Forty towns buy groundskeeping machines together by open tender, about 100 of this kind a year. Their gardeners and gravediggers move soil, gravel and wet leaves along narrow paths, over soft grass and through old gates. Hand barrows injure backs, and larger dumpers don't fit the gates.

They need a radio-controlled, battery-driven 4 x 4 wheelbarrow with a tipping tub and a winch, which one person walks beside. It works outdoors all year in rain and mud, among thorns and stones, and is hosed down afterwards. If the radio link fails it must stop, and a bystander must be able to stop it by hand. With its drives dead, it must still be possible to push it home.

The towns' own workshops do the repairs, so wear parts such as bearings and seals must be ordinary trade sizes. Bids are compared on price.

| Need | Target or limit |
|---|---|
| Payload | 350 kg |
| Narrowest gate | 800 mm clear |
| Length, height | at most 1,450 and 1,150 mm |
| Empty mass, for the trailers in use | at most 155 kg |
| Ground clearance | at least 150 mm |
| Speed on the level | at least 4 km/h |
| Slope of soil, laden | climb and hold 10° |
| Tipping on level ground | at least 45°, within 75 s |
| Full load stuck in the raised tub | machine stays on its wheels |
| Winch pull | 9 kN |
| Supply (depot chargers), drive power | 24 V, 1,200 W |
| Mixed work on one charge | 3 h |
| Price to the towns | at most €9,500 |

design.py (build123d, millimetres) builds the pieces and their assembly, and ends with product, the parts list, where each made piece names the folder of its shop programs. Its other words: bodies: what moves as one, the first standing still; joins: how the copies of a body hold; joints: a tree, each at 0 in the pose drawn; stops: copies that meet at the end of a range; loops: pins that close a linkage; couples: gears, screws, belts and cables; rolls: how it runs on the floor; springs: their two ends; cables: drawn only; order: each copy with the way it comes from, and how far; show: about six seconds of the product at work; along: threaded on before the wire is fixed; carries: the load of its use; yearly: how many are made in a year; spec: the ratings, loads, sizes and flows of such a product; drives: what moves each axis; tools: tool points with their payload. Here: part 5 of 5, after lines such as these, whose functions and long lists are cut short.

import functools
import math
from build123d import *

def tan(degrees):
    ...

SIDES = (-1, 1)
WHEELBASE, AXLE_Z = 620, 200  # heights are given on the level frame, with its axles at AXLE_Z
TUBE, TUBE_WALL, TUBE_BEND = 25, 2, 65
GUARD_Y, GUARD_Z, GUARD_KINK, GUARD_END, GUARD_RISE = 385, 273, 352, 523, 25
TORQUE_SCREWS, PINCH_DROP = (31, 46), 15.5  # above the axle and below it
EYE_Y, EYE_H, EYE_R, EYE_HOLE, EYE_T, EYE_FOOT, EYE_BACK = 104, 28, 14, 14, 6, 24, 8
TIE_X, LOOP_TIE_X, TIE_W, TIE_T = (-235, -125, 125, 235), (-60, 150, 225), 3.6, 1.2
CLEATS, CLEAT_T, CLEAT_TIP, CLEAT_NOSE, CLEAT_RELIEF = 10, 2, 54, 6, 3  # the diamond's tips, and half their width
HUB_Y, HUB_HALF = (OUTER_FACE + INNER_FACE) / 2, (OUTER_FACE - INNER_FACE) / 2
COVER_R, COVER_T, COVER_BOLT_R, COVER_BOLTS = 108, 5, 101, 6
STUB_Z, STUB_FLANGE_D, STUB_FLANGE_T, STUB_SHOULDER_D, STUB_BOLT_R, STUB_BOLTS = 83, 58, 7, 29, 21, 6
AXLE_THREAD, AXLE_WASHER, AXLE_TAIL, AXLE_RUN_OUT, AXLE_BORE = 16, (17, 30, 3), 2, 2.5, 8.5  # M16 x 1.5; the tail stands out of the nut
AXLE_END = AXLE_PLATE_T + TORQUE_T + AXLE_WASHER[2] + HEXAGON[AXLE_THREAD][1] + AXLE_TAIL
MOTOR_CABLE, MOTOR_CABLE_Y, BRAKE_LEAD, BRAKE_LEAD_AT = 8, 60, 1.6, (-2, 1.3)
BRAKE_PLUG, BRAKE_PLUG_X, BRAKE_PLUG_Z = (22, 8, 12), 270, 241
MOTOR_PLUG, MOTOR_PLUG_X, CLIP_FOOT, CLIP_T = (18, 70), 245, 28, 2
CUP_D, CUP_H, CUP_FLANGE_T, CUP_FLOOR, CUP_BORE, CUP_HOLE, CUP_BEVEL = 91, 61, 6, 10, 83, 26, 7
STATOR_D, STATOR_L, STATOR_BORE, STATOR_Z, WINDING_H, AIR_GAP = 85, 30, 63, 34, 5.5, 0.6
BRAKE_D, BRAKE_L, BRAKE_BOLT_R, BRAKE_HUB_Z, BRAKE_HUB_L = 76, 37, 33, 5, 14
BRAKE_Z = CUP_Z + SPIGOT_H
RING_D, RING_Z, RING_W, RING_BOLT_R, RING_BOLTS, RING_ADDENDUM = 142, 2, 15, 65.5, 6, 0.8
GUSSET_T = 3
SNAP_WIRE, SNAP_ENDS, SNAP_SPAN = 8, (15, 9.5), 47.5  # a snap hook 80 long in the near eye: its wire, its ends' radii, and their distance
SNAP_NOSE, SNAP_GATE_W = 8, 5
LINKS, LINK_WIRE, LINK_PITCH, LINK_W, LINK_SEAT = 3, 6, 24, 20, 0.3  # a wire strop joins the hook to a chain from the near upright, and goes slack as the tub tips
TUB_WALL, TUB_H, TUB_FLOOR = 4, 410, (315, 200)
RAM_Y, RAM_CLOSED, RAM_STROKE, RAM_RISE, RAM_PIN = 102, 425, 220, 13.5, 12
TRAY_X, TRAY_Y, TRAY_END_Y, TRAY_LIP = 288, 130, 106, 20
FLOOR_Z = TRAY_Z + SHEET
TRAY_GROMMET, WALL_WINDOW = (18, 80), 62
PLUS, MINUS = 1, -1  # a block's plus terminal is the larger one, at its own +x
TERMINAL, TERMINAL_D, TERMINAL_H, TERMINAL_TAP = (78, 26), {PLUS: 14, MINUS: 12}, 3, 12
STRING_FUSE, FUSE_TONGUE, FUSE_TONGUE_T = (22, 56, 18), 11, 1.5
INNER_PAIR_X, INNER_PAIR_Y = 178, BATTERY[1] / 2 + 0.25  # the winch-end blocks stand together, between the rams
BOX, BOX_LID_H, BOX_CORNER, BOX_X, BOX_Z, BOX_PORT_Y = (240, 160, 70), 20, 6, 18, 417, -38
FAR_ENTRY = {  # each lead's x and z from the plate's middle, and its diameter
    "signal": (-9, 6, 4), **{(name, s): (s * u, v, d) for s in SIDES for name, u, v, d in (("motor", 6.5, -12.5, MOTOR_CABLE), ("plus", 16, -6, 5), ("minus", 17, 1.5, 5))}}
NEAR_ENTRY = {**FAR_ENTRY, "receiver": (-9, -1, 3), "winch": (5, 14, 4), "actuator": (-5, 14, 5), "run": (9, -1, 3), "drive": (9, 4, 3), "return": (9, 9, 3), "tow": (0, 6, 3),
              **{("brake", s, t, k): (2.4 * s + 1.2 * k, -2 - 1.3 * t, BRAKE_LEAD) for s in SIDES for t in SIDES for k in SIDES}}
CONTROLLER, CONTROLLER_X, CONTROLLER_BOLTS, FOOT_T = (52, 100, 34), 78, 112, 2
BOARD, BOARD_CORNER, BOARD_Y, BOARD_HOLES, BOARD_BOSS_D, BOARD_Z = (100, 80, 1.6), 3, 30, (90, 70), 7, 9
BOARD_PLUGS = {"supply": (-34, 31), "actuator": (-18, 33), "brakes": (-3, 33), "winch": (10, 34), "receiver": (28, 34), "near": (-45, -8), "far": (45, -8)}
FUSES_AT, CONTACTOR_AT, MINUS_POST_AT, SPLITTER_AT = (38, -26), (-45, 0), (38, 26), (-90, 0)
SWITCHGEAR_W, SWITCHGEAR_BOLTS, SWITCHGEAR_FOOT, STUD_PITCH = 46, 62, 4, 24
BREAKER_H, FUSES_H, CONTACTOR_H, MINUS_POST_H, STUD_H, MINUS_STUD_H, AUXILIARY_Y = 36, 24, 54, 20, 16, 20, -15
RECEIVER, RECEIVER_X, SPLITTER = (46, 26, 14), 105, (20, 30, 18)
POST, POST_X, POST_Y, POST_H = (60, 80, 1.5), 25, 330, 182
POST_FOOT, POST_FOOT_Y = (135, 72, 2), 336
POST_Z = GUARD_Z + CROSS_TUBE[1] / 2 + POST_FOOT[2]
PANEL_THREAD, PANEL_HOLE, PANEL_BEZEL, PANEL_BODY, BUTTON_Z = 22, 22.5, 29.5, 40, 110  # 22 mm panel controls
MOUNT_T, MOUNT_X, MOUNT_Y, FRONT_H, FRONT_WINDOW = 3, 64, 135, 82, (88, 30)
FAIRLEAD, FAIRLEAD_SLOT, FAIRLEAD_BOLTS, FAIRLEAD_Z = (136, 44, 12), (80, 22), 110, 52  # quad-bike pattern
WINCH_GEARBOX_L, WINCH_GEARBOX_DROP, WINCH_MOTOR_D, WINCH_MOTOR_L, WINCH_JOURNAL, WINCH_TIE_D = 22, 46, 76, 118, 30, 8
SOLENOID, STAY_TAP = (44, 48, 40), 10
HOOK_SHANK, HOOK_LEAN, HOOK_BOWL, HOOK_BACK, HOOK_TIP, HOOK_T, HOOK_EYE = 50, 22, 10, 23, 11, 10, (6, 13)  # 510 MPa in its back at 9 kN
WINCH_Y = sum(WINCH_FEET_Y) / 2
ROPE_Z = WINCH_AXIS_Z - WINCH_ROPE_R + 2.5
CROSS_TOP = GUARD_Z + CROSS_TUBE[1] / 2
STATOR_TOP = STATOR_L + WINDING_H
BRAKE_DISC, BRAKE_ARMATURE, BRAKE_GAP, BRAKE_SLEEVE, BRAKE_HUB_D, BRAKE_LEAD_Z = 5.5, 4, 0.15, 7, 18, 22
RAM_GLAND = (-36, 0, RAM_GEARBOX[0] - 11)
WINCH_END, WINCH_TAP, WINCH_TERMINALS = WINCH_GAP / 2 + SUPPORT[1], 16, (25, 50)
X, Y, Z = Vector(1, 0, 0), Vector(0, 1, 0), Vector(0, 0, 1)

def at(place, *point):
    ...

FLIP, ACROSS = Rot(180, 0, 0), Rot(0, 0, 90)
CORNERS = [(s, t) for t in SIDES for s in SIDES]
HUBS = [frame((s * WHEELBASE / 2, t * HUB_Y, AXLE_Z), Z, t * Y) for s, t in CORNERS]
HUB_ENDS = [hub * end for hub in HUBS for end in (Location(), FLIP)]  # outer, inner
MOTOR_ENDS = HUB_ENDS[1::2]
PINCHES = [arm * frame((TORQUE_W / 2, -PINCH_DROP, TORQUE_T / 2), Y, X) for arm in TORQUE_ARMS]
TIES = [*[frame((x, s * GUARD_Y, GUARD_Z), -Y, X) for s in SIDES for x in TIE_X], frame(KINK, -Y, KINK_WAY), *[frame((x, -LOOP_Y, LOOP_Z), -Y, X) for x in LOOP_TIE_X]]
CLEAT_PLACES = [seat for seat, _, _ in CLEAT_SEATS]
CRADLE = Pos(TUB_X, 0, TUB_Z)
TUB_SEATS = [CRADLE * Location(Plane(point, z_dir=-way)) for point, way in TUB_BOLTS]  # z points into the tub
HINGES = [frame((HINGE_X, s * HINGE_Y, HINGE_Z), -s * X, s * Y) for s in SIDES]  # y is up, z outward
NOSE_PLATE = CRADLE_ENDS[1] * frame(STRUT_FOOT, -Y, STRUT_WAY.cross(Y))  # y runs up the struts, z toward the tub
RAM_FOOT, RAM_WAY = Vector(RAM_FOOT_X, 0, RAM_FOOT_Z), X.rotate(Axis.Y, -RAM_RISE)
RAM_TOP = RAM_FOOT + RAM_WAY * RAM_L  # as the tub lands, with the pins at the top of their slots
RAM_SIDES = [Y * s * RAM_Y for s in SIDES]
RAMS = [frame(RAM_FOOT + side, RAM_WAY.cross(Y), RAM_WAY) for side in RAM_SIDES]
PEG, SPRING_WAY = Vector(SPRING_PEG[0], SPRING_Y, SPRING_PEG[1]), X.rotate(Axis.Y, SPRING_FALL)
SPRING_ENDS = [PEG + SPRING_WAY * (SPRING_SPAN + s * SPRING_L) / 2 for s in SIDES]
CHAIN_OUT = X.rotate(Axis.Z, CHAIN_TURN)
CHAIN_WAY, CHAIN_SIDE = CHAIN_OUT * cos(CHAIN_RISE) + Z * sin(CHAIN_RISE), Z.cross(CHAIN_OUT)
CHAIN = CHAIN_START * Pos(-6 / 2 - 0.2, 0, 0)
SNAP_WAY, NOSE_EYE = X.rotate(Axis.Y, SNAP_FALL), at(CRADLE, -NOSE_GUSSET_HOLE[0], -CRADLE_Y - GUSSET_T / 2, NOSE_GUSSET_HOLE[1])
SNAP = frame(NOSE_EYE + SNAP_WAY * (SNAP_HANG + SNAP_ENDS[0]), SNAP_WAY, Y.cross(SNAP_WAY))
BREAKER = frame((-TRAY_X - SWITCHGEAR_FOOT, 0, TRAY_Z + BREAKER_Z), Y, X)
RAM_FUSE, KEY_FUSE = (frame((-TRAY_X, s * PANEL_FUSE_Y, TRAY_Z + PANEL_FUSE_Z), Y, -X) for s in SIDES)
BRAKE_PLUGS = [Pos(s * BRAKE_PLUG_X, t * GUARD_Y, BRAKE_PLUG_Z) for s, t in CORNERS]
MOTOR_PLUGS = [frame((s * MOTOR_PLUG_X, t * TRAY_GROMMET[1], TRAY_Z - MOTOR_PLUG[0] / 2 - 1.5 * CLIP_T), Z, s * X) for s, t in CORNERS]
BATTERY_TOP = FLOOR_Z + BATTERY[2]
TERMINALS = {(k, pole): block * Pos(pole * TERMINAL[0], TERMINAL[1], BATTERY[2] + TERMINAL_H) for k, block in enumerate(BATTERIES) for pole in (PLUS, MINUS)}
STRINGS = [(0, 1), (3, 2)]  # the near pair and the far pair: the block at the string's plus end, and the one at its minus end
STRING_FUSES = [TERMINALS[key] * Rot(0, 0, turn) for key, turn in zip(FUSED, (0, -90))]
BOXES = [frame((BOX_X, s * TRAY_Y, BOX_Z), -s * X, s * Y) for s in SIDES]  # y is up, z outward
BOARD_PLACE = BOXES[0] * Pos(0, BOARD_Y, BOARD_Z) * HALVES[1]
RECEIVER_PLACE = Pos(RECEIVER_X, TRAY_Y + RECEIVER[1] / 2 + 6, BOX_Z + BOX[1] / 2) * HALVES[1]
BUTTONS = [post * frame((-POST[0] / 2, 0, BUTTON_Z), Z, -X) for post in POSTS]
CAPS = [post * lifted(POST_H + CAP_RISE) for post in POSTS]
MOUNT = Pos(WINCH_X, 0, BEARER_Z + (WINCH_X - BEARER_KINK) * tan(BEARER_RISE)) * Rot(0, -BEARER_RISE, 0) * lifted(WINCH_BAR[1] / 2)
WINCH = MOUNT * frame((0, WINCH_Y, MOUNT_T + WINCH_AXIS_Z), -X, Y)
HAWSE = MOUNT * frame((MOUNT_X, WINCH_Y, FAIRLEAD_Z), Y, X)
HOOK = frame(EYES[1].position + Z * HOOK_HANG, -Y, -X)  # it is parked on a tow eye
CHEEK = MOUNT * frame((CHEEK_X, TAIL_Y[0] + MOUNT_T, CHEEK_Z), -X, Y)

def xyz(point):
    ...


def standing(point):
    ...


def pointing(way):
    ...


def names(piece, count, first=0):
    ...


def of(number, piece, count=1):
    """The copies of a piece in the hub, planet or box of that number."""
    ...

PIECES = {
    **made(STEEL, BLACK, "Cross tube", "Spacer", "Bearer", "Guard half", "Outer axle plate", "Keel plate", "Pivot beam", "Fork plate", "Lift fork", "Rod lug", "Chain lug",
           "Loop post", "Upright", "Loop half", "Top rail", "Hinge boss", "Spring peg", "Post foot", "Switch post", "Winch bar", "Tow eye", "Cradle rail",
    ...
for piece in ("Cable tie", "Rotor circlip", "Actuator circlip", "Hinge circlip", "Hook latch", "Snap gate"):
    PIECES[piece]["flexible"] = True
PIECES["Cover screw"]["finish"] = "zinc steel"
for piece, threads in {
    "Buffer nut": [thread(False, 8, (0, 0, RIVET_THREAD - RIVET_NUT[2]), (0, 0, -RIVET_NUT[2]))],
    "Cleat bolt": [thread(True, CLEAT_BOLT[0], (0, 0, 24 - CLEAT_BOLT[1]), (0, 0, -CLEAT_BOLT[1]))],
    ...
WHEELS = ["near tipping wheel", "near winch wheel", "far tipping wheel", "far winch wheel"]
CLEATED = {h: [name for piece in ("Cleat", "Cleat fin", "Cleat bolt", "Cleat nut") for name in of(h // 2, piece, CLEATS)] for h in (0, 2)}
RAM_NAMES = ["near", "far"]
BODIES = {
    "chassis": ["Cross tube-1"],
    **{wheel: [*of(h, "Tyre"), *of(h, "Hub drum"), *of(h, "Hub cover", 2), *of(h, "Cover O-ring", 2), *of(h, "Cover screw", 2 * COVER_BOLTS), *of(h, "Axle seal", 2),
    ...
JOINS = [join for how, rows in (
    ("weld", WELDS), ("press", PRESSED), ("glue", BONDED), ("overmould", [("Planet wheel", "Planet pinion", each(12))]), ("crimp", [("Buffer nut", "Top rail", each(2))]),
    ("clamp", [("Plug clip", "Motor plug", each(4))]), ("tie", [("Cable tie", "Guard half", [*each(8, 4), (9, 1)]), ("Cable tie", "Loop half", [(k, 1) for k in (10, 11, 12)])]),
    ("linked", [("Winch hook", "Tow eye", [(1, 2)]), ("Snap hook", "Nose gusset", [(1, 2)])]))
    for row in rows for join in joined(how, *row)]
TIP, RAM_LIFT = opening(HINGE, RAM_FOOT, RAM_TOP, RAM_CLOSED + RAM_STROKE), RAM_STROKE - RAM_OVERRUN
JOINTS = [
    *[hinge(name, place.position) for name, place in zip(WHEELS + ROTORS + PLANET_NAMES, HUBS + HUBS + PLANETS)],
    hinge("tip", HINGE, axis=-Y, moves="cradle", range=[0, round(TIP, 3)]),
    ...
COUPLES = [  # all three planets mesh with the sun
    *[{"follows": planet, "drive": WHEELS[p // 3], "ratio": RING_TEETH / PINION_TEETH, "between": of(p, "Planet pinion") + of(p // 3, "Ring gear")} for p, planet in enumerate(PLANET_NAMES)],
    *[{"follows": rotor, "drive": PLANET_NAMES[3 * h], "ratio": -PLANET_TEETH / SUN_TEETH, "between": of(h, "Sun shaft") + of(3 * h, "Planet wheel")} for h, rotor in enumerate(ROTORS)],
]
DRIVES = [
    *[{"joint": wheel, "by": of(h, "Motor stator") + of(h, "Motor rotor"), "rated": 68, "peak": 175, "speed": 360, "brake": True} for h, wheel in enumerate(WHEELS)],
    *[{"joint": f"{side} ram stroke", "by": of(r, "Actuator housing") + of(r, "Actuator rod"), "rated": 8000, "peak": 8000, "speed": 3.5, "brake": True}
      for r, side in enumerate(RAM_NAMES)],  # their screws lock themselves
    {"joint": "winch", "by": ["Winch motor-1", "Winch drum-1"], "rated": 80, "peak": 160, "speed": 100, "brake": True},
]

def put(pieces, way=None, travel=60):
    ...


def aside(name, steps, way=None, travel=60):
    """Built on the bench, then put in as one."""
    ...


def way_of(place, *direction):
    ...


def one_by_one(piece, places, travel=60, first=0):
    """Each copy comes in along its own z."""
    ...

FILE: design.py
def hub_steps(h):
    out = way_of(HUBS[h])
    ways = (out, -out)

    def end(e, piece, count=1):
        return of(2 * h + e, piece, count)

    def bearing(e, kind):
        return end(e, kind + " bearing outer ring") + end(e, kind + " bearing inner ring")

    def cup(e):
        stator = [put(of(h, "Motor stator") + of(h, "Motor windings") + of(h, "Hall board"), out)] if e else []
        stub, bung = (("Stub axle", "Brake lead bung"), ("Inner stub axle", "Motor cable bung"))[e]
        return [put(end(e, "Core cup")), put(of(h, stub), ways[e]), put(end(e, "Stub screw", STUB_BOLTS), ways[e]), put(of(h, bung), -ways[e], 100), *stator]

    def cover(e):
        ring = [] if e else [put(of(h, "Ring gear"), -out), put(of(h, "Ring screw", RING_BOLTS), -out)]
        plugs = of(h, "Grease plug", 3)[2:] + of(h, "Filler cap") if e else of(h, "Grease plug", 3)[:2]
        return [put(end(e, "Hub cover")), put(end(e, "Axle seal"), -ways[e], 110), put(bearing(e, "Wheel"), -ways[e], 110), put(end(e, "Cover O-ring"), -ways[e]),
                put(plugs, ways[e], 90), *ring]

    def fastening(e):
        make_up = [put(names("Thrust washer", 1, len(HUB_ENDS) + h), ways[e], 40)] if e else []
        return [put(end(e, "Torque arm"), ways[e], 40), put(end(e, "Pinch screw"), way_of(PINCHES[2 * h + e]), 50), put(end(e, "Torque screw", len(TORQUE_SCREWS)), ways[e], 40),
                *make_up, put(end(e, "Axle washer"), ways[e], 40), put(end(e, "Axle nut"), ways[e], 40)]

    def planet(p):
        return [put(of(p, "Planet pinion")), put(of(p, "Planet wheel"), -out), *[put(bush, way) for bush, way in zip(of(p, "Planet bush", 2), ways)]]

    core = [
        put(end(1, "Carrier plate")), put(of(h, "Planet pin", 3), out), *aside(f"shaft {h + 1}", [put(of(h, "Sun shaft")), put(bearing(1, "Rotor"), -out)], out, 100),
        put(of(h, "Rotor key"), Z), put(of(h, "Rotor hub"), -out), put(of(h, "Rotor circlip"), -out), put(of(h, "Motor rotor"), -out),
        *aside(f"motor cup {h + 1}", cup(1), -out), put(of(h, "Core post", 3), out), put(end(1, "Core screw", 3), -out, 140),
        *[step for p in range(3 * h, 3 * h + 3) for step in aside(f"planet {p + 1}", planet(p), out, 80)],
        put(bearing(0, "Rotor"), out), put(end(0, "Carrier plate"), out), put(of(h, "Brake key"), Z),
        put(of(h, "Brake body") + of(h, "Brake armature") + of(h, "Brake disc"), out), put(of(h, "Brake screw", 3), out),
        *aside(f"brake cup {h + 1}", cup(0), out), put(end(0, "Core screw", 3), out, 140),
        {"put": of(h, "Brake lead potting") + of(h, "Motor cable potting"), "in_place": "poured"}]

    def cleat(c):
        return [put(of(c, "Cleat")), put(of(c, "Cleat fin"), way_of(CLEAT_PLACES[c]))]

    cleats = [step for c in range(h // 2 * CLEATS, (h // 2 + 1) * CLEATS) for step in aside(f"cleat {c + 1}", cleat(c), way_of(CLEAT_PLACES[c]))]
    cleats += [put(of(h // 2, "Cleat bolt", CLEATS), out, 160), put(of(h // 2, "Cleat nut", CLEATS), -out, 30)]
    wheel = [  # the tyre is stretched over the drum's bead, and the core's parts are turned into mesh as they go in
        put(of(h, "Hub drum")), put(of(h, "Tyre"), out, 140), *aside(f"outer cover {h + 1}", cover(0), out), put(end(0, "Cover screw", COVER_BOLTS), out, 100),
        *aside(f"core {h + 1}", core, -out, 220), *aside(f"inner cover {h + 1}", cover(1), -out, 130), put(end(1, "Cover screw", COVER_BOLTS), -out, 120),
        *[put(end(e, "Thrust washer"), ways[e], 50) for e in (0, 1)], *(cleats if h in CLEATED else [])]
    return [*aside(f"wheel {h + 1}", wheel, -Z, 300), put(of(h, "Axle shim"), Z, 40), *fastening(0), *fastening(1),
            put(of(h, "Brake plug"), out), put(of(h, "Plug clip"), -Z, 30), put(of(h, "Motor plug"), way_of(MOTOR_PLUGS[h]), 50)]


def box_steps(b):
    out, through_wheel_gap = way_of(BOXES[b]), [X * 300, -Z * 400]
    box = [put(of(b, "Control box")), put(("Near cable entry-1", "Far cable entry-1")[b], -out, 30)]
    board = [] if b else [put("Control board-1", out, 110), put(names("Board screw", 4), out, 110)]
    return [*aside(f"box {b + 1}", [*box, *board, put(of(b, "Motor controller", 2), out, 110)], [out * 15, *through_wheel_gap]), put(of(b, "Controller screw", 4), out, 110)]


def lid_steps(b):
    return [put(of(b, "Box lid") + of(b, "Lid gasket"), [way_of(BOXES[b]) * 40, X * -22, Z * 220]), put(of(b, "Lid screw", 4), way_of(BOXES[b]), 35)]


def post_steps(p, control, in_cap):
    cap = [put(of(p, "Post cap")), put(in_cap, Z), put(f"Panel nut-{p + 3}", -Z)]
    return [put(control, -X), put(of(p, "Panel nut"), [X * 42, Z * 120]), *aside(f"cap {p + 1}", cap, [Z * PANEL_BODY, Y * SIDES[p] * 100]),
            *[put(screw, s * X, 20) for screw, s in zip(of(p, "Cap screw", 2), SIDES)]]


def loop_side(k):
    return [put(of(k, "Loop half")), put(of(k, "Top rail"), Y * (1 - 2 * k), 220), put(of(k, "Hinge boss"), -X)]


TRAY_STEPS = [put("Battery tray-1"), put(names("Rod clinch nut", 4) + names("Tray clinch nut", 6), -Z),
              *[put(names("Tray clinch nut", 4, first), way) for first, way in ((6, Y), (10, -Y))], put(names("Breaker clinch nut", 2), X)]
WINCH_UP, WINCH_AHEAD = way_of(MOUNT), way_of(HAWSE)
CHASSIS_STEPS = [
    put(names("Cross tube", 2)), put(names("Spacer", 4), Z), put(names("Bearer", 2), Z), put(names("Winch bar", 2), WINCH_AHEAD, 160), put(names("Wall sleeve", 4, 4), WINCH_UP),
    put("Guard half-1", -Y, 420), put("Guard half-2", Y, 420), put(names("Keel plate", 4), -Z), put(names("Outer axle plate", 4), -Z, 120),
    put(names("Tow eye", 4), Z), put(names("Upright", 4), Z), put("Chain lug-1", CHAIN_OUT), put(names("Loop post", 4), Z), put(names("Post foot", 2), Z, 280),
    put(names("Switch post", 2), Z), *aside("tray", TRAY_STEPS, Z, 260), put(names("Battery fence", 4) + names("Fork plate", 4), Z, 220),
    *aside("upper loop", [*loop_side(0), put("Rod lug-1", Z), *aside("far loop half", loop_side(1), Y), put("Pivot beam-1", Z)], Z)]
CRADLE_STEPS = [
    put(names("Cradle rail", 2)), put([*names("Floor bar", 2), "Rest bar-1"], Z), put("Lift beam-1", X), put(names("Lift fork", 4), -X),
    put(names("Hinge ear", 4), -Z), put("Spring peg-1", -Y), put(names("Strut", 4), Z),
    *aside("nose", [put("Nose plate-1"), put(names("Nose bracket", 2), way_of(NOSE_PLATE))], way_of(NOSE_PLATE)), put(names("Top bar", 2), Z),
    put(["Gusset-1", "Nose gusset-2"], -Y), put(["Gusset-2", "Nose gusset-1"], Y), *one_by_one("Floor sleeve", TUB_SEATS[:4]), *one_by_one("Wall sleeve", TUB_SEATS[4:])]
TUB_STEPS = [
    *aside("cradle", CRADLE_STEPS), put("Tub-1", Z, 320), *one_by_one("Tub spacer", TUB_SEATS), *one_by_one("Tub washer", TUB_SEATS),
    *one_by_one("Floor bolt", TUB_SEATS[:4]), *one_by_one("Wall bolt", TUB_SEATS[4:]), *one_by_one("Tub nut", [seat * FLIP for seat in TUB_SEATS], 30)]
RAM_STEPS = [step for r, s in enumerate(SIDES) for step in (
    put(of(r, "Actuator housing") + of(r, "Actuator motor") + of(r, "Actuator rod"), [RAM_WAY * 20, Z * 200]),
    put(of(r, "Actuator pin"), [Y * -s * 50, Z * 120]), put(of(r, "Actuator circlip"), [Y * s * 5, Z * 120]))]
CHAIN_STEPS = [put("Chain-1", CHAIN_SIDE, 30), put("Chain washer-1", CHAIN_SIDE, 30), put("Chain bolt-1", CHAIN_SIDE, 30)]
WINCH_STEPS = [put("Winch mount-1"), put("Winch contactor-1", Y), put(names("Contactor screw", 2), -Y), put(names("Contactor nut", 2), Y),
               put("Contactor bolt-1", -Y), put("Fairlead-1", WINCH_AHEAD), put(names("Fairlead screw", 2), WINCH_AHEAD), put(names("Fairlead nut", 2), -WINCH_AHEAD, 30)]
ORDER = [
    *aside("chassis", CHASSIS_STEPS), *one_by_one("Hinge bush", [hinge * end for hinge in HINGES for end in (Location(), FLIP)], 30), put(names("Buffer nut", 2), Z),
    put(names("Grommet", 2), Z, 240), put(names("Post grommet", 2), -Z), put(["Fuse block-1", "Main contactor-1", "Minus post-1"], Z, 240), put("Ram splitter-1", [Z * 120, X * 45, Z * 120]), put(names("Switchgear screw", 6), Z, 240),
    put(["Breaker-1", "Key fuse-1", "Ram fuse-1"], -X), put(names("Switchgear screw", 2, 6), -X), put(names("Panel nut", 2, 4), X),
    *box_steps(0), *box_steps(1), put("Receiver-1", Z), *post_steps(0, ["Stop button-1", "Stop button head-1"], "Voltmeter-1"), *post_steps(1, "Key switch-1", "Charge socket-1"),
    *aside("winch mount", WINCH_STEPS, [WINCH_UP * 10, Z * 60, X * 20, Z * 190]),
    put(["Winch frame-1", "Winch motor-1", "Winch drum-1", "Winch clutch knob-1", *names("Winch tie rod", 2)], WINCH_UP, 150), put(names("Winch bolt", 4), -WINCH_UP),
    put(["Winch hook-1", "Hook latch-1"], [-Y * (HOOK_TIP + EYE_T / 2 + 1), Z * 60]),
    *[step for h in range(4) for step in hub_steps(h)], *lid_steps(0), *lid_steps(1),
    put(names("Battery", 4), Z, 240), put(names("Clamp rod", 4), Z, 240), put(names("Battery clamp", 2), Z), put(names("Clamp nut", 4), Z),
    put(names("String fuse", 2), Z), put(names("Terminal screw", 8), Z), *RAM_STEPS, *[put(of(k, "Buffer stud") + of(k, "Buffer"), Z) for k in (0, 1)],
    put(names("Splash cover", 2), [Z * 32, X * -320, Z * 100]), put(names("Splash screw", 4), Z), *CHAIN_STEPS,
    *aside("spring rod", [put("Spring rod-1"), put("Spring rod nut-1", SPRING_WAY)], [SPRING_WAY * -40, Z * 100]), put("Spring rod nut-2", SPRING_WAY, 40),
    *aside("tub", TUB_STEPS, Z, 420), put("Hinge pin-1", -Y), put("Hinge pin-2", Y), put("Hinge circlip-1", Y, 20), put("Hinge circlip-2", -Y, 20),
    *[step for r, s in enumerate(SIDES) for step in (put(of(r + 2, "Actuator pin"), [Y * -s * 50, Z * 25, X * 250]), put(of(r + 2, "Actuator circlip"), Y * s, 20))],
    put("Return spring-1", -Y, 30), {"put": names("Cable tie", len(TIES)), "in_place": "tied"},
    {**put(["Snap hook-1", "Snap gate-1"], [Y * (SNAP_NOSE + GUSSET_T / 2 + 0.3), SNAP_WAY * 40]), "turn": {"at": standing(SNAP.position), "axis": pointing(way_of(SNAP)), "angle": 90}}]

# ---------------------------------------------------------------- electrics
# Battery rail: 24 V 44 Ah. The two near blocks are one string and the two far blocks the other; each string's plus goes through its own 80 A fuse to the
#   100 A breaker, and its minus to the bus bar, on 16 mm2; 50 A rated, 100 A peak.
# Run rail: 24 V 3.5 A on 1.5 mm2, from the breaker through its auxiliary contact and the 10 A key fuse to the charge socket and the key switch; from the key to
#   the voltmeter, and through the stop button to the main contactor's coil and the control board. It alone feeds the brakes' coils, the rams' relays, the
#   winch contactor's coils and the 5 V converter, and no motor can feed it: key, stop button or a tripped breaker drops all drives and closes the brakes,
#   also while the wheels run on as generators.
# Key: off, run and tow. One contact feeds the run rail at run and at tow; the second closes the main contactor's coil to minus at run only; the third ties the
#   brakes' return to minus at tow only, by a blue 1.5 mm2 lead to the board's brake plug. So the machine is pushed home with its drives dead, the stop button
#   still brakes it, and it can't be driven, or the key drawn, with the brakes held off. With flat batteries a charger or a spare pack on the charge socket feeds them.
# Drive rail: 24 V from the main contactor to the fuse block, and through a 30 A fuse on 6 mm2 to each of the four controllers (25 A from the battery, 65 A in a
#   phase); on 16 mm2 to the winch's reversing contactor (30 A rated, 60 A peak); and through the 10 A ram fuse on 1.5 mm2 to the contacts of the board's relays.
# 5 V rail: 1 A from the board's converter, for its microcontroller, its tilt sensor and the receiver. Each controller feeds its own Hall sensors.
# Wheel motors: one cable each, 3 x 4 mm2 for the phases and six cores for the Hall sensors and the thermistor, through the inner axle and a plug to its controller.
#   The board mixes the sticks, and sends each side's controllers speed and direction by a five-core lead.
# Brakes: 24 V 0.62 A each, a red and a blue lead through the outer axle and a plug to the board's brake output, a MOSFET with a fast clamp across the coils.
# Rams: 24 V 4 A each, on 2 x 1 mm2 from the board's two reversing relays to a splitter, so that both run together and keep step through the cradle. Their limit
#   switches are their own, and two more cores, in series through both, tell the board when they are drawn in. Until they are, it holds the wheels to a creep.
# Tipping on a slope: the board times the stroke from that signal, and reads the frame's lean from the tilt sensor (17 mV a degree). Up to 2 degrees toward the
#   tipping end the tub goes all the way; each further degree takes 2.5 off the tip, to 45 on a lean of 5 and 32 on 10. A rated load that sticks in a brim-full tub
#   then still leaves about a degree in hand. On a hard floor the cleats add 2 degrees to each of these slopes.
# Winch: two 16 mm2 leads from its contactor, whose two coils the board switches by a three-core lead.

RED, BLUE, DARK = "red plastic", "#3a8fd8 plastic", "black rubber"
PORT_Z, UNDER_TRAY, UNDER_GUARD, LUG_Z = BOX_Z + BOX_PORT_Y, CROSS_TOP + 15, GUARD_Z - TUBE / 2 - 1, BATTERY_TOP + 4.2
LANE_Y, CHANNEL_Y, CONTROLLER_SIDE = 38, 97, CONTROLLER_X - CONTROLLER[0] / 2  # leads run between the tipping-end blocks, and beside the others


def lead(d, finish, corners, start=()):
    """A cable that turns each corner at a radius of 3.3 diameters; start is its end on a moving body."""
    points = [Vector(corner) for corner in corners]
    ways = [(b - a).normalized() for a, b in zip(points, points[1:])]
    through = [(points[0], ways[0])]
    for corner, before, after in zip(points[1:], ways, ways[1:]):
        back = 3.3 * d * tan(before.get_angle(after) / 2)
        through += [(corner - before * back, before), (corner + after * back, after)]
    through.append((points[-1], ways[-1]))
    return {"d": d, "finish": finish, "through": [*start, *[["chassis", standing(point), pointing(way)] for point, way in through]]}


def lug(block, pole, way, reach=0):
    """A point on the lead that leaves a battery's terminal that way."""
    spot = TERMINALS[block, pole].position + way * (TERMINAL_D[pole] / 2 + reach)
    return Vector(spot.X, spot.Y, LUG_Z)


def fuse_outlet(string, reach=0):
    return at(STRING_FUSES[string], 0, -FUSE_TONGUE - STRING_FUSE[1] - reach, STRING_FUSE[2] / 2 - TERMINAL_H)


def on_top(stud, rise):
    """From a stud's tip straight up."""
    return [stud, stud + Z * rise]


def on_side(stud, down, way, reach, d=8):
    """From a stud's flank, that far below its tip, out toward an angle."""
    return [stud - Z * down + X.rotate(Axis.Z, way) * r for r in (d / 2, reach)]


def port(side, name, depth, before=50):
    """Through its hole in a box's entry."""
    u, v, _ = (NEAR_ENTRY if side < 0 else FAR_ENTRY)[name]
    return [Vector(BOX_X + u, side * (TRAY_Y + reach), PORT_Z + v) for reach in (-before, depth)]


def to_controller(side, name, s, depth, before=50):
    outside, inside = port(side, (name, s), depth, before)
    return [outside, inside, (BOX_X + s * CONTROLLER_SIDE, inside.Y, inside.Z + 9)]


def plug(name, height=0, dx=0, dy=0):
    return at(BOARD_PLACE, BOARD_PLUGS[name][0] + dx, BOARD_PLUGS[name][1] + dy, BOARD[2] + height)


def to_board(hole, name, depth, dx=0, dy=0, before=50):
    return [*port(-1, hole, depth, before), plug(name, depth - BOARD_Z - BOARD[2], dx, dy), plug(name, 0, dx, dy)]


def through_tray(side, dx, dy, *heights):
    return [(TRAY_GROMMET[0] + dx, side * TRAY_GROMMET[1] + dy, z) for z in heights]


def motor_cables(h):
    """From the stator to the plug, and from there to the controller."""
    s, t = CORNERS[h]
    x, y = s * WHEELBASE / 2, t * TRAY_GROMMET[1]
    outer, inner = (at(MOTOR_PLUGS[h], 0, 0, k * MOTOR_PLUG[1] / 2) for k in (1, -1))
    return [lead(MOTOR_CABLE, DARK, [at(MOTOR_ENDS[h], 0, 0, STATOR_Z + STATOR_TOP + 5), (x, t * MOTOR_CABLE_Y, AXLE_Z), (x, y, outer.Z), outer]),
            lead(MOTOR_CABLE, DARK, [inner, inner - X * 60 * s, (90 * s, y, UNDER_TRAY), *through_tray(t, 9 * s, 0, UNDER_TRAY), *to_controller(t, "motor", s, 33)])]


def brake_leads(h, k):
    """From the coil through the outer axle to the plug, and from there to the board."""
    s, t = CORNERS[h]
    gap, back, mouth, colour = (BRAKE_D + CUP_BORE) / 4, BRAKE_Z + BRAKE_L + 6, HUB_HALF + AXLE_END - AXLE_TAIL / 2, RED if k > 0 else BLUE
    beside, apart = BRAKE_LEAD_AT
    inside = [at(HUBS[h], r, k * s * t * apart, z) for r, z in (
        (BRAKE_D / 2 - 6, BRAKE_Z + BRAKE_LEAD_Z), (gap, BRAKE_Z + BRAKE_LEAD_Z), (gap, back), (beside, back), (beside, mouth), (AXLE_WASHER[1] / 2 + 5, mouth))]
    outer, inner = ([at(BRAKE_PLUGS[h], end * s * (BRAKE_PLUG[0] / 2 + reach), k, 0) for reach in (0, 7)] for end in (1, -1))
    u = NEAR_ENTRY["brake", s, t, k][0]
    along = [(x, t * GUARD_Y + k, UNDER_GUARD) for x in (s * (TIE_X[-1] + 7), TRAY_GROMMET[0] + u + 6 * s)]
    return [lead(BRAKE_LEAD, colour, [*inside, *outer[::-1]]),
            lead(BRAKE_LEAD, colour, [*inner, *along, *through_tray(-1, u, -t, UNDER_GUARD), *to_board(("brake", s, t, k), "brakes", 44 + t, -u, 1.5 * t, 50 - t)])]


def in_post(side, dx, dy=0):
    """From the underside of a post's switch down through its grommet."""
    y = POST_FOOT_Y + dy
    return [(POST_X + dx, side * y, z) for z in (POST_Z + BUTTON_Z - math.sqrt((PANEL_THREAD / 2 - 2) ** 2 - (y - POST_Y) ** 2), GUARD_Z)]


def fused(s, t, rise):
    return on_top(Vector(FUSES_AT[0] + 6 * s, FUSES_AT[1] + 14 * t, FLOOR_Z + FUSES_H), rise)


def solenoid(s, k, reach=0):
    return at(CHEEK, s * STUD_PITCH / 2, k * (STUD_PITCH + 12) / 2, SOLENOID[2] + STUD_H + reach)


def ram_lead(r):
    """From a ram's gland, in a loose bow between its fork plates, to the splitter."""
    s, (x, _), z = SIDES[r], SPLITTER_AT, FLOOR_Z + SPLITTER[2] / 2
    return lead(5, DARK, [(x, s * RAM_Y, z + 30), (x, s * RAM_Y, z), (x, s * SPLITTER[1] / 2, z)], [[f"{RAM_NAMES[r]} actuator", standing(at(RAMS[r], *RAM_GLAND)), pointing(-RAM_WAY)]])


def holder(fuse, way, reach, back=PANEL_BODY - 5):
    """From a panel fuse's terminal outward."""
    return [fuse.position + X * back + way * r for r in (PANEL_THREAD / 2 - 2, reach)]


BREAKER_OUT, BREAKER_IN = (at(BREAKER, s * STUD_PITCH / 2, 0, BREAKER_H + STUD_H) for s in SIDES)
AUXILIARY = [at(BREAKER, s * STUD_PITCH / 2, AUXILIARY_Y, BREAKER_H + 6) for s in SIDES]

CONTACTOR_IN, CONTACTOR_OUT = (Vector(CONTACTOR_AT[0] + s * STUD_PITCH / 2, CONTACTOR_AT[1], FLOOR_Z + CONTACTOR_H + STUD_H) for s in SIDES)
COIL = [Vector(CONTACTOR_AT[0] + SWITCHGEAR_W / 2 - 1, CONTACTOR_AT[1], FLOOR_Z + z) for z in (18, 40)]
FUSES_IN = Vector(*FUSES_AT, FLOOR_Z + FUSES_H + STUD_H)
BUS = {(s, t): Vector(MINUS_POST_AT[0] + s * STUD_PITCH / 2, MINUS_POST_AT[1] + t * STUD_PITCH / 2, FLOOR_Z + MINUS_POST_H + MINUS_STUD_H) for s, t in CORNERS}
LANE_Z, KEY_Z, LINK_Y = BREAKER.position.Z, KEY_FUSE.position.Z, INNER_PAIR_Y + TERMINAL[1]
STROP_HOOK, STROP_CHAIN = at(SNAP, SNAP_SPAN + SNAP_ENDS[1], SNAP_ENDS[0] - SNAP_ENDS[1], 0) + Y * (SNAP_WIRE / 2 + 1), at(CHAIN, LINKS * LINK_PITCH + LINK_WIRE, 0, 0)
CABLES = [
    # each string's link, its plus to the breaker and its minus to the bus bar
    *[lead(8, RED, [lug(outer, pole, Y * -s), (TERMINALS[outer, pole].position.X, s * LINK_Y, LUG_Z), lug(outer + 1, -pole, -X)]) for outer, pole, s in ((0, MINUS, -1), (2, PLUS, 1))],
    lead(8, RED, [fuse_outlet(0), fuse_outlet(0, 25), BREAKER_IN + Vector(-6, 0, 60), BREAKER_IN + Vector(-6, 0, 4)]),
    lead(8, RED, [fuse_outlet(1), fuse_outlet(1, 28), (115, 26, 512), (40, 26, 512), (-60, BREAKER_IN.Y, LANE_Z), BREAKER_IN]),
    lead(8, DARK, [lug(STRINGS[0][1], MINUS, Y), lug(STRINGS[0][1], MINUS, Y, 30), (BUS[1, -1].X, -29, LUG_Z), *on_top(BUS[1, -1], 60)[::-1]]),
    lead(8, DARK, [lug(STRINGS[1][1], MINUS, -Y), lug(STRINGS[1][1], MINUS, -Y, 86), (-220, LANE_Y, 460), *on_top(BUS[-1, 1], 84)[::-1]]),
    # drive rail
    lead(8, RED, [BREAKER_OUT, BREAKER_OUT + X * 80, *on_top(CONTACTOR_IN, LANE_Z - CONTACTOR_IN.Z)[::-1]]),
    lead(8, RED, [on_side(CONTACTOR_OUT, 7, -20, 0)[0], on_side(FUSES_IN, 4, 160, 0)[0]]),
    lead(5, RED, [*fused(-1, -1, 20), (0, -52, 374), *to_controller(-1, "plus", -1, 23, 36)]),
    lead(5, RED, [*fused(1, -1, 20), *to_controller(-1, "plus", 1, 23, 34)]),
    *[lead(5, RED, [*fused(s, 1, 42), (19 + 19 * s, 26, 396), *to_controller(1, "plus", s, 23, 40)]) for s in SIDES],
    lead(5, DARK, [*on_side(BUS[-1, -1], 16, 180, 38, 6), (-12, -72, 381), *to_controller(-1, "minus", -1, 23, 28)]),
    lead(5, DARK, [*on_side(BUS[1, -1], 14, 0, 22, 6), (72, -66, 381), *to_controller(-1, "minus", 1, 23, 38)]),
    *[lead(5, DARK, [*on_side(BUS[s, 1], 12, 120 - 30 * s, 26, 6), (18 + 28 * s, 80, 381), *to_controller(1, "minus", s, 23, 26)]) for s in SIDES],
    *[cable for h in range(4) for cable in motor_cables(h)],
    lead(3, RED, [*on_side(CONTACTOR_OUT, 3, -100, 38), (-215, -LANE_Y, 410), *holder(RAM_FUSE, Z, 30)[::-1]]),
    lead(3, RED, [*holder(RAM_FUSE, X, 25, PANEL_BODY - 9), (-205, -LANE_Y, KEY_Z), (-30, -LANE_Y, 386), *to_board("drive", "supply", 34, 2, 2, 76)]),
    lead(5, DARK, [*on_top(Vector(*SPLITTER_AT, FLOOR_Z + SPLITTER[2]), 40), (-70, -62, 394), *to_board("actuator", "actuator", 40, -4, 0, 64)]),
    *[ram_lead(r) for r in (0, 1)],
    # run rail
    lead(3, RED, [BREAKER_OUT + Vector(-10, 0, -4), AUXILIARY[0] + Z * 1.5]),
    lead(3, RED, [AUXILIARY[1] - Z * 1.5, AUXILIARY[1] - Z * 10, *holder(KEY_FUSE, Z, 18)[::-1]]),
    lead(3, RED, [*holder(KEY_FUSE, X, 25, PANEL_BODY - 9), (-205, LANE_Y, KEY_Z), (-60, LANE_Y, KEY_Z), *through_tray(1, 0, -9, 352, GUARD_Z), *in_post(1, -4)[::-1]]),
    lead(3, DARK, [*on_side(BUS[-1, 1], 4, 100, 30, 6), *through_tray(1, 0, 0, 372, GUARD_Z - 4), *in_post(1, -1, -4)[::-1]]),
    lead(5, DARK, [*in_post(1, 4), *in_post(-1, 4)[::-1]]),
    lead(5, DARK, [*in_post(-1, -4), *through_tray(-1, -2, 11, GUARD_Z - 6, 357), (4, -24, 355), COIL[0]]),
    lead(3, RED, [COIL[1], COIL[1] + X * 14, (10, -34, 381), (24, -62, 378), *to_board("run", "supply", 38, -2, 2, 44)]),
    lead(3, DARK, [*on_top(BUS[-1, -1], 14), *to_board("return", "supply", 30, -2, -2, 70)]),
    *[lead(4, DARK, [at(button, PANEL_THREAD / 2 - 2, 0, -POST[0] / 2), at(cap, 0, 0, -PANEL_BODY)]) for button, cap in zip(BUTTONS, CAPS)],
    *[cable for h in range(4) for k in SIDES for cable in brake_leads(h, k)],
    lead(3, BLUE, [*in_post(1, -1.5, 2.5), *through_tray(-1, 0, 5, GUARD_Z), *to_board("tow", "brakes", 50, 0, -4, 55)]),
    # signals
    lead(3, DARK, [plug("near"), plug("near", 18), plug("near", 18, CONTROLLER_SIDE - BOARD_PLUGS["near"][0], 12)]),
    *[lead(3, DARK, [at(box, s * CONTROLLER_SIDE, 18, 34) for s in SIDES]) for box in BOXES],
    lead(4, DARK, [*to_board("signal", "far", 50)[::-1], (9, -20, 404), (12, 40, 404), *port(1, "signal", 20), (BOX_X + CONTROLLER_SIDE, TRAY_Y + 20, PORT_Z + 28)]),
    lead(3, DARK, [*[at(RECEIVER_PLACE, -RECEIVER[0] / 2 - reach, 0, RECEIVER[2] / 2) for reach in (0, 22)], (150, 149, 364), (140, 112, 364), (66, 112, 350), (66, -58, 348), (9, -60, 348),
                   *to_board("receiver", "receiver", 46, before=64)]),
    # winch
    lead(8, RED, [*on_top(FUSES_IN, 46), (68, 20, 418), (68, CHANNEL_Y, 380), (solenoid(1, -1).X, CHANNEL_Y, 368), solenoid(1, -1, 60), solenoid(1, -1)]),
    lead(8, DARK, [*on_top(BUS[1, 1], 30), (54, CHANNEL_Y, 404), solenoid(1, 1, CHANNEL_Y - solenoid(1, 1).Y), solenoid(1, 1)]),
    *[lead(8, colour, [solenoid(-1, k), at(WINCH, 80, 0, WINCH_END + z), at(WINCH, WINCH_MOTOR_D / 2 + 6, 0, WINCH_END + z)]) for k, z, colour in zip(SIDES, WINCH_TERMINALS[::-1], (RED, DARK))],
    lead(4, DARK, [*to_board("winch", "winch", 36, 3, 0, TRAY_Y - CHANNEL_Y)[::-1], (285, -CHANNEL_Y, 393), (290, -27, 380), at(CHEEK, 0, 0, 78), at(CHEEK, 0, 0, SOLENOID[2])]),
    lead(5, "zinc steel", [at(MOUNT, 20, WINCH_Y, MOUNT_T + ROPE_Z), at(MOUNT, MOUNT_X + FAIRLEAD[2] + 16, WINCH_Y, MOUNT_T + ROPE_Z), at(HOOK, -HOOK_SHANK - 9, 9, 0)]),  # the winch's rope
    *[lead(4, "zinc steel", [STROP_CHAIN + CHAIN_WAY * 3 + Z * 3 * s, STROP_CHAIN + Z * 3 * s], [["cradle", standing(STROP_HOOK + Z * 3 * s), pointing(-CHAIN_WAY)]])
      for s in SIDES],
]

product = {
    "name": "Radio-controlled 4 x 4 tipping wheelbarrow",
    "yearly": 100,
    "pieces": PIECES,
    "bodies": BODIES,
    "joins": JOINS,
    "joints": JOINTS,
    "stops": [{"joint": "tip", "at": 0, "between": ["Rest bar-1", "Buffer-1"]}],
    "loops": [{"between": [f"{name} rod", "cradle"], "at": standing(RAM_TOP + side), "axis": xyz(Y)} for name, side in zip(RAM_NAMES, RAM_SIDES)],
    "couples": COUPLES,
    "rolls": {"along": xyz(X), "wheels": [[wheel, *(CLEATED[h][:2 * CLEATS] if h in CLEATED else of(h, "Tyre"))] for h, wheel in enumerate(WHEELS)]},  # it also steers, by running its sides at two speeds
    "springs": [{"copy": "Return spring-1", "from": ["cradle", standing(SPRING_ENDS[0])], "to": ["chassis", standing(SPRING_ENDS[1])]}],
    "drives": DRIVES,
    "tools": [{"on": "Tub-1", "at": standing(at(CRADLE, 0, 0, TUB_H / 2)), "payload_kg": 350}],
    "carries": [{"on": ["Tub-1"], "newtons": 3430}],  # laden, it stands a lean of 25 degrees with the tub down, and of 3 fully tipped with the load stuck, or 5 on its cleats
    "cables": CABLES,
    "order": ORDER,
    "show": [{"move": {"roll": -600}, "seconds": 1.5}, {"move": {"near ram stroke": RAM_LIFT - 1}, "seconds": 2}, {"move": {"near ram stroke": 0}, "seconds": 1.5},
             {"move": {"roll": 0, "winch": 360}, "seconds": 1.5}],
    "spec": {"size": [1300, 795, 1040], "grams": 141000, "volts": 24, "watts": 1200,
             "loads": [{"on": "Winch frame-1", "newtons": 9000, "way": pointing(WINCH_AHEAD), "at": standing(at(MOUNT, 0, WINCH_Y, FAIRLEAD_Z))}]},  # with the tow eyes chained
}
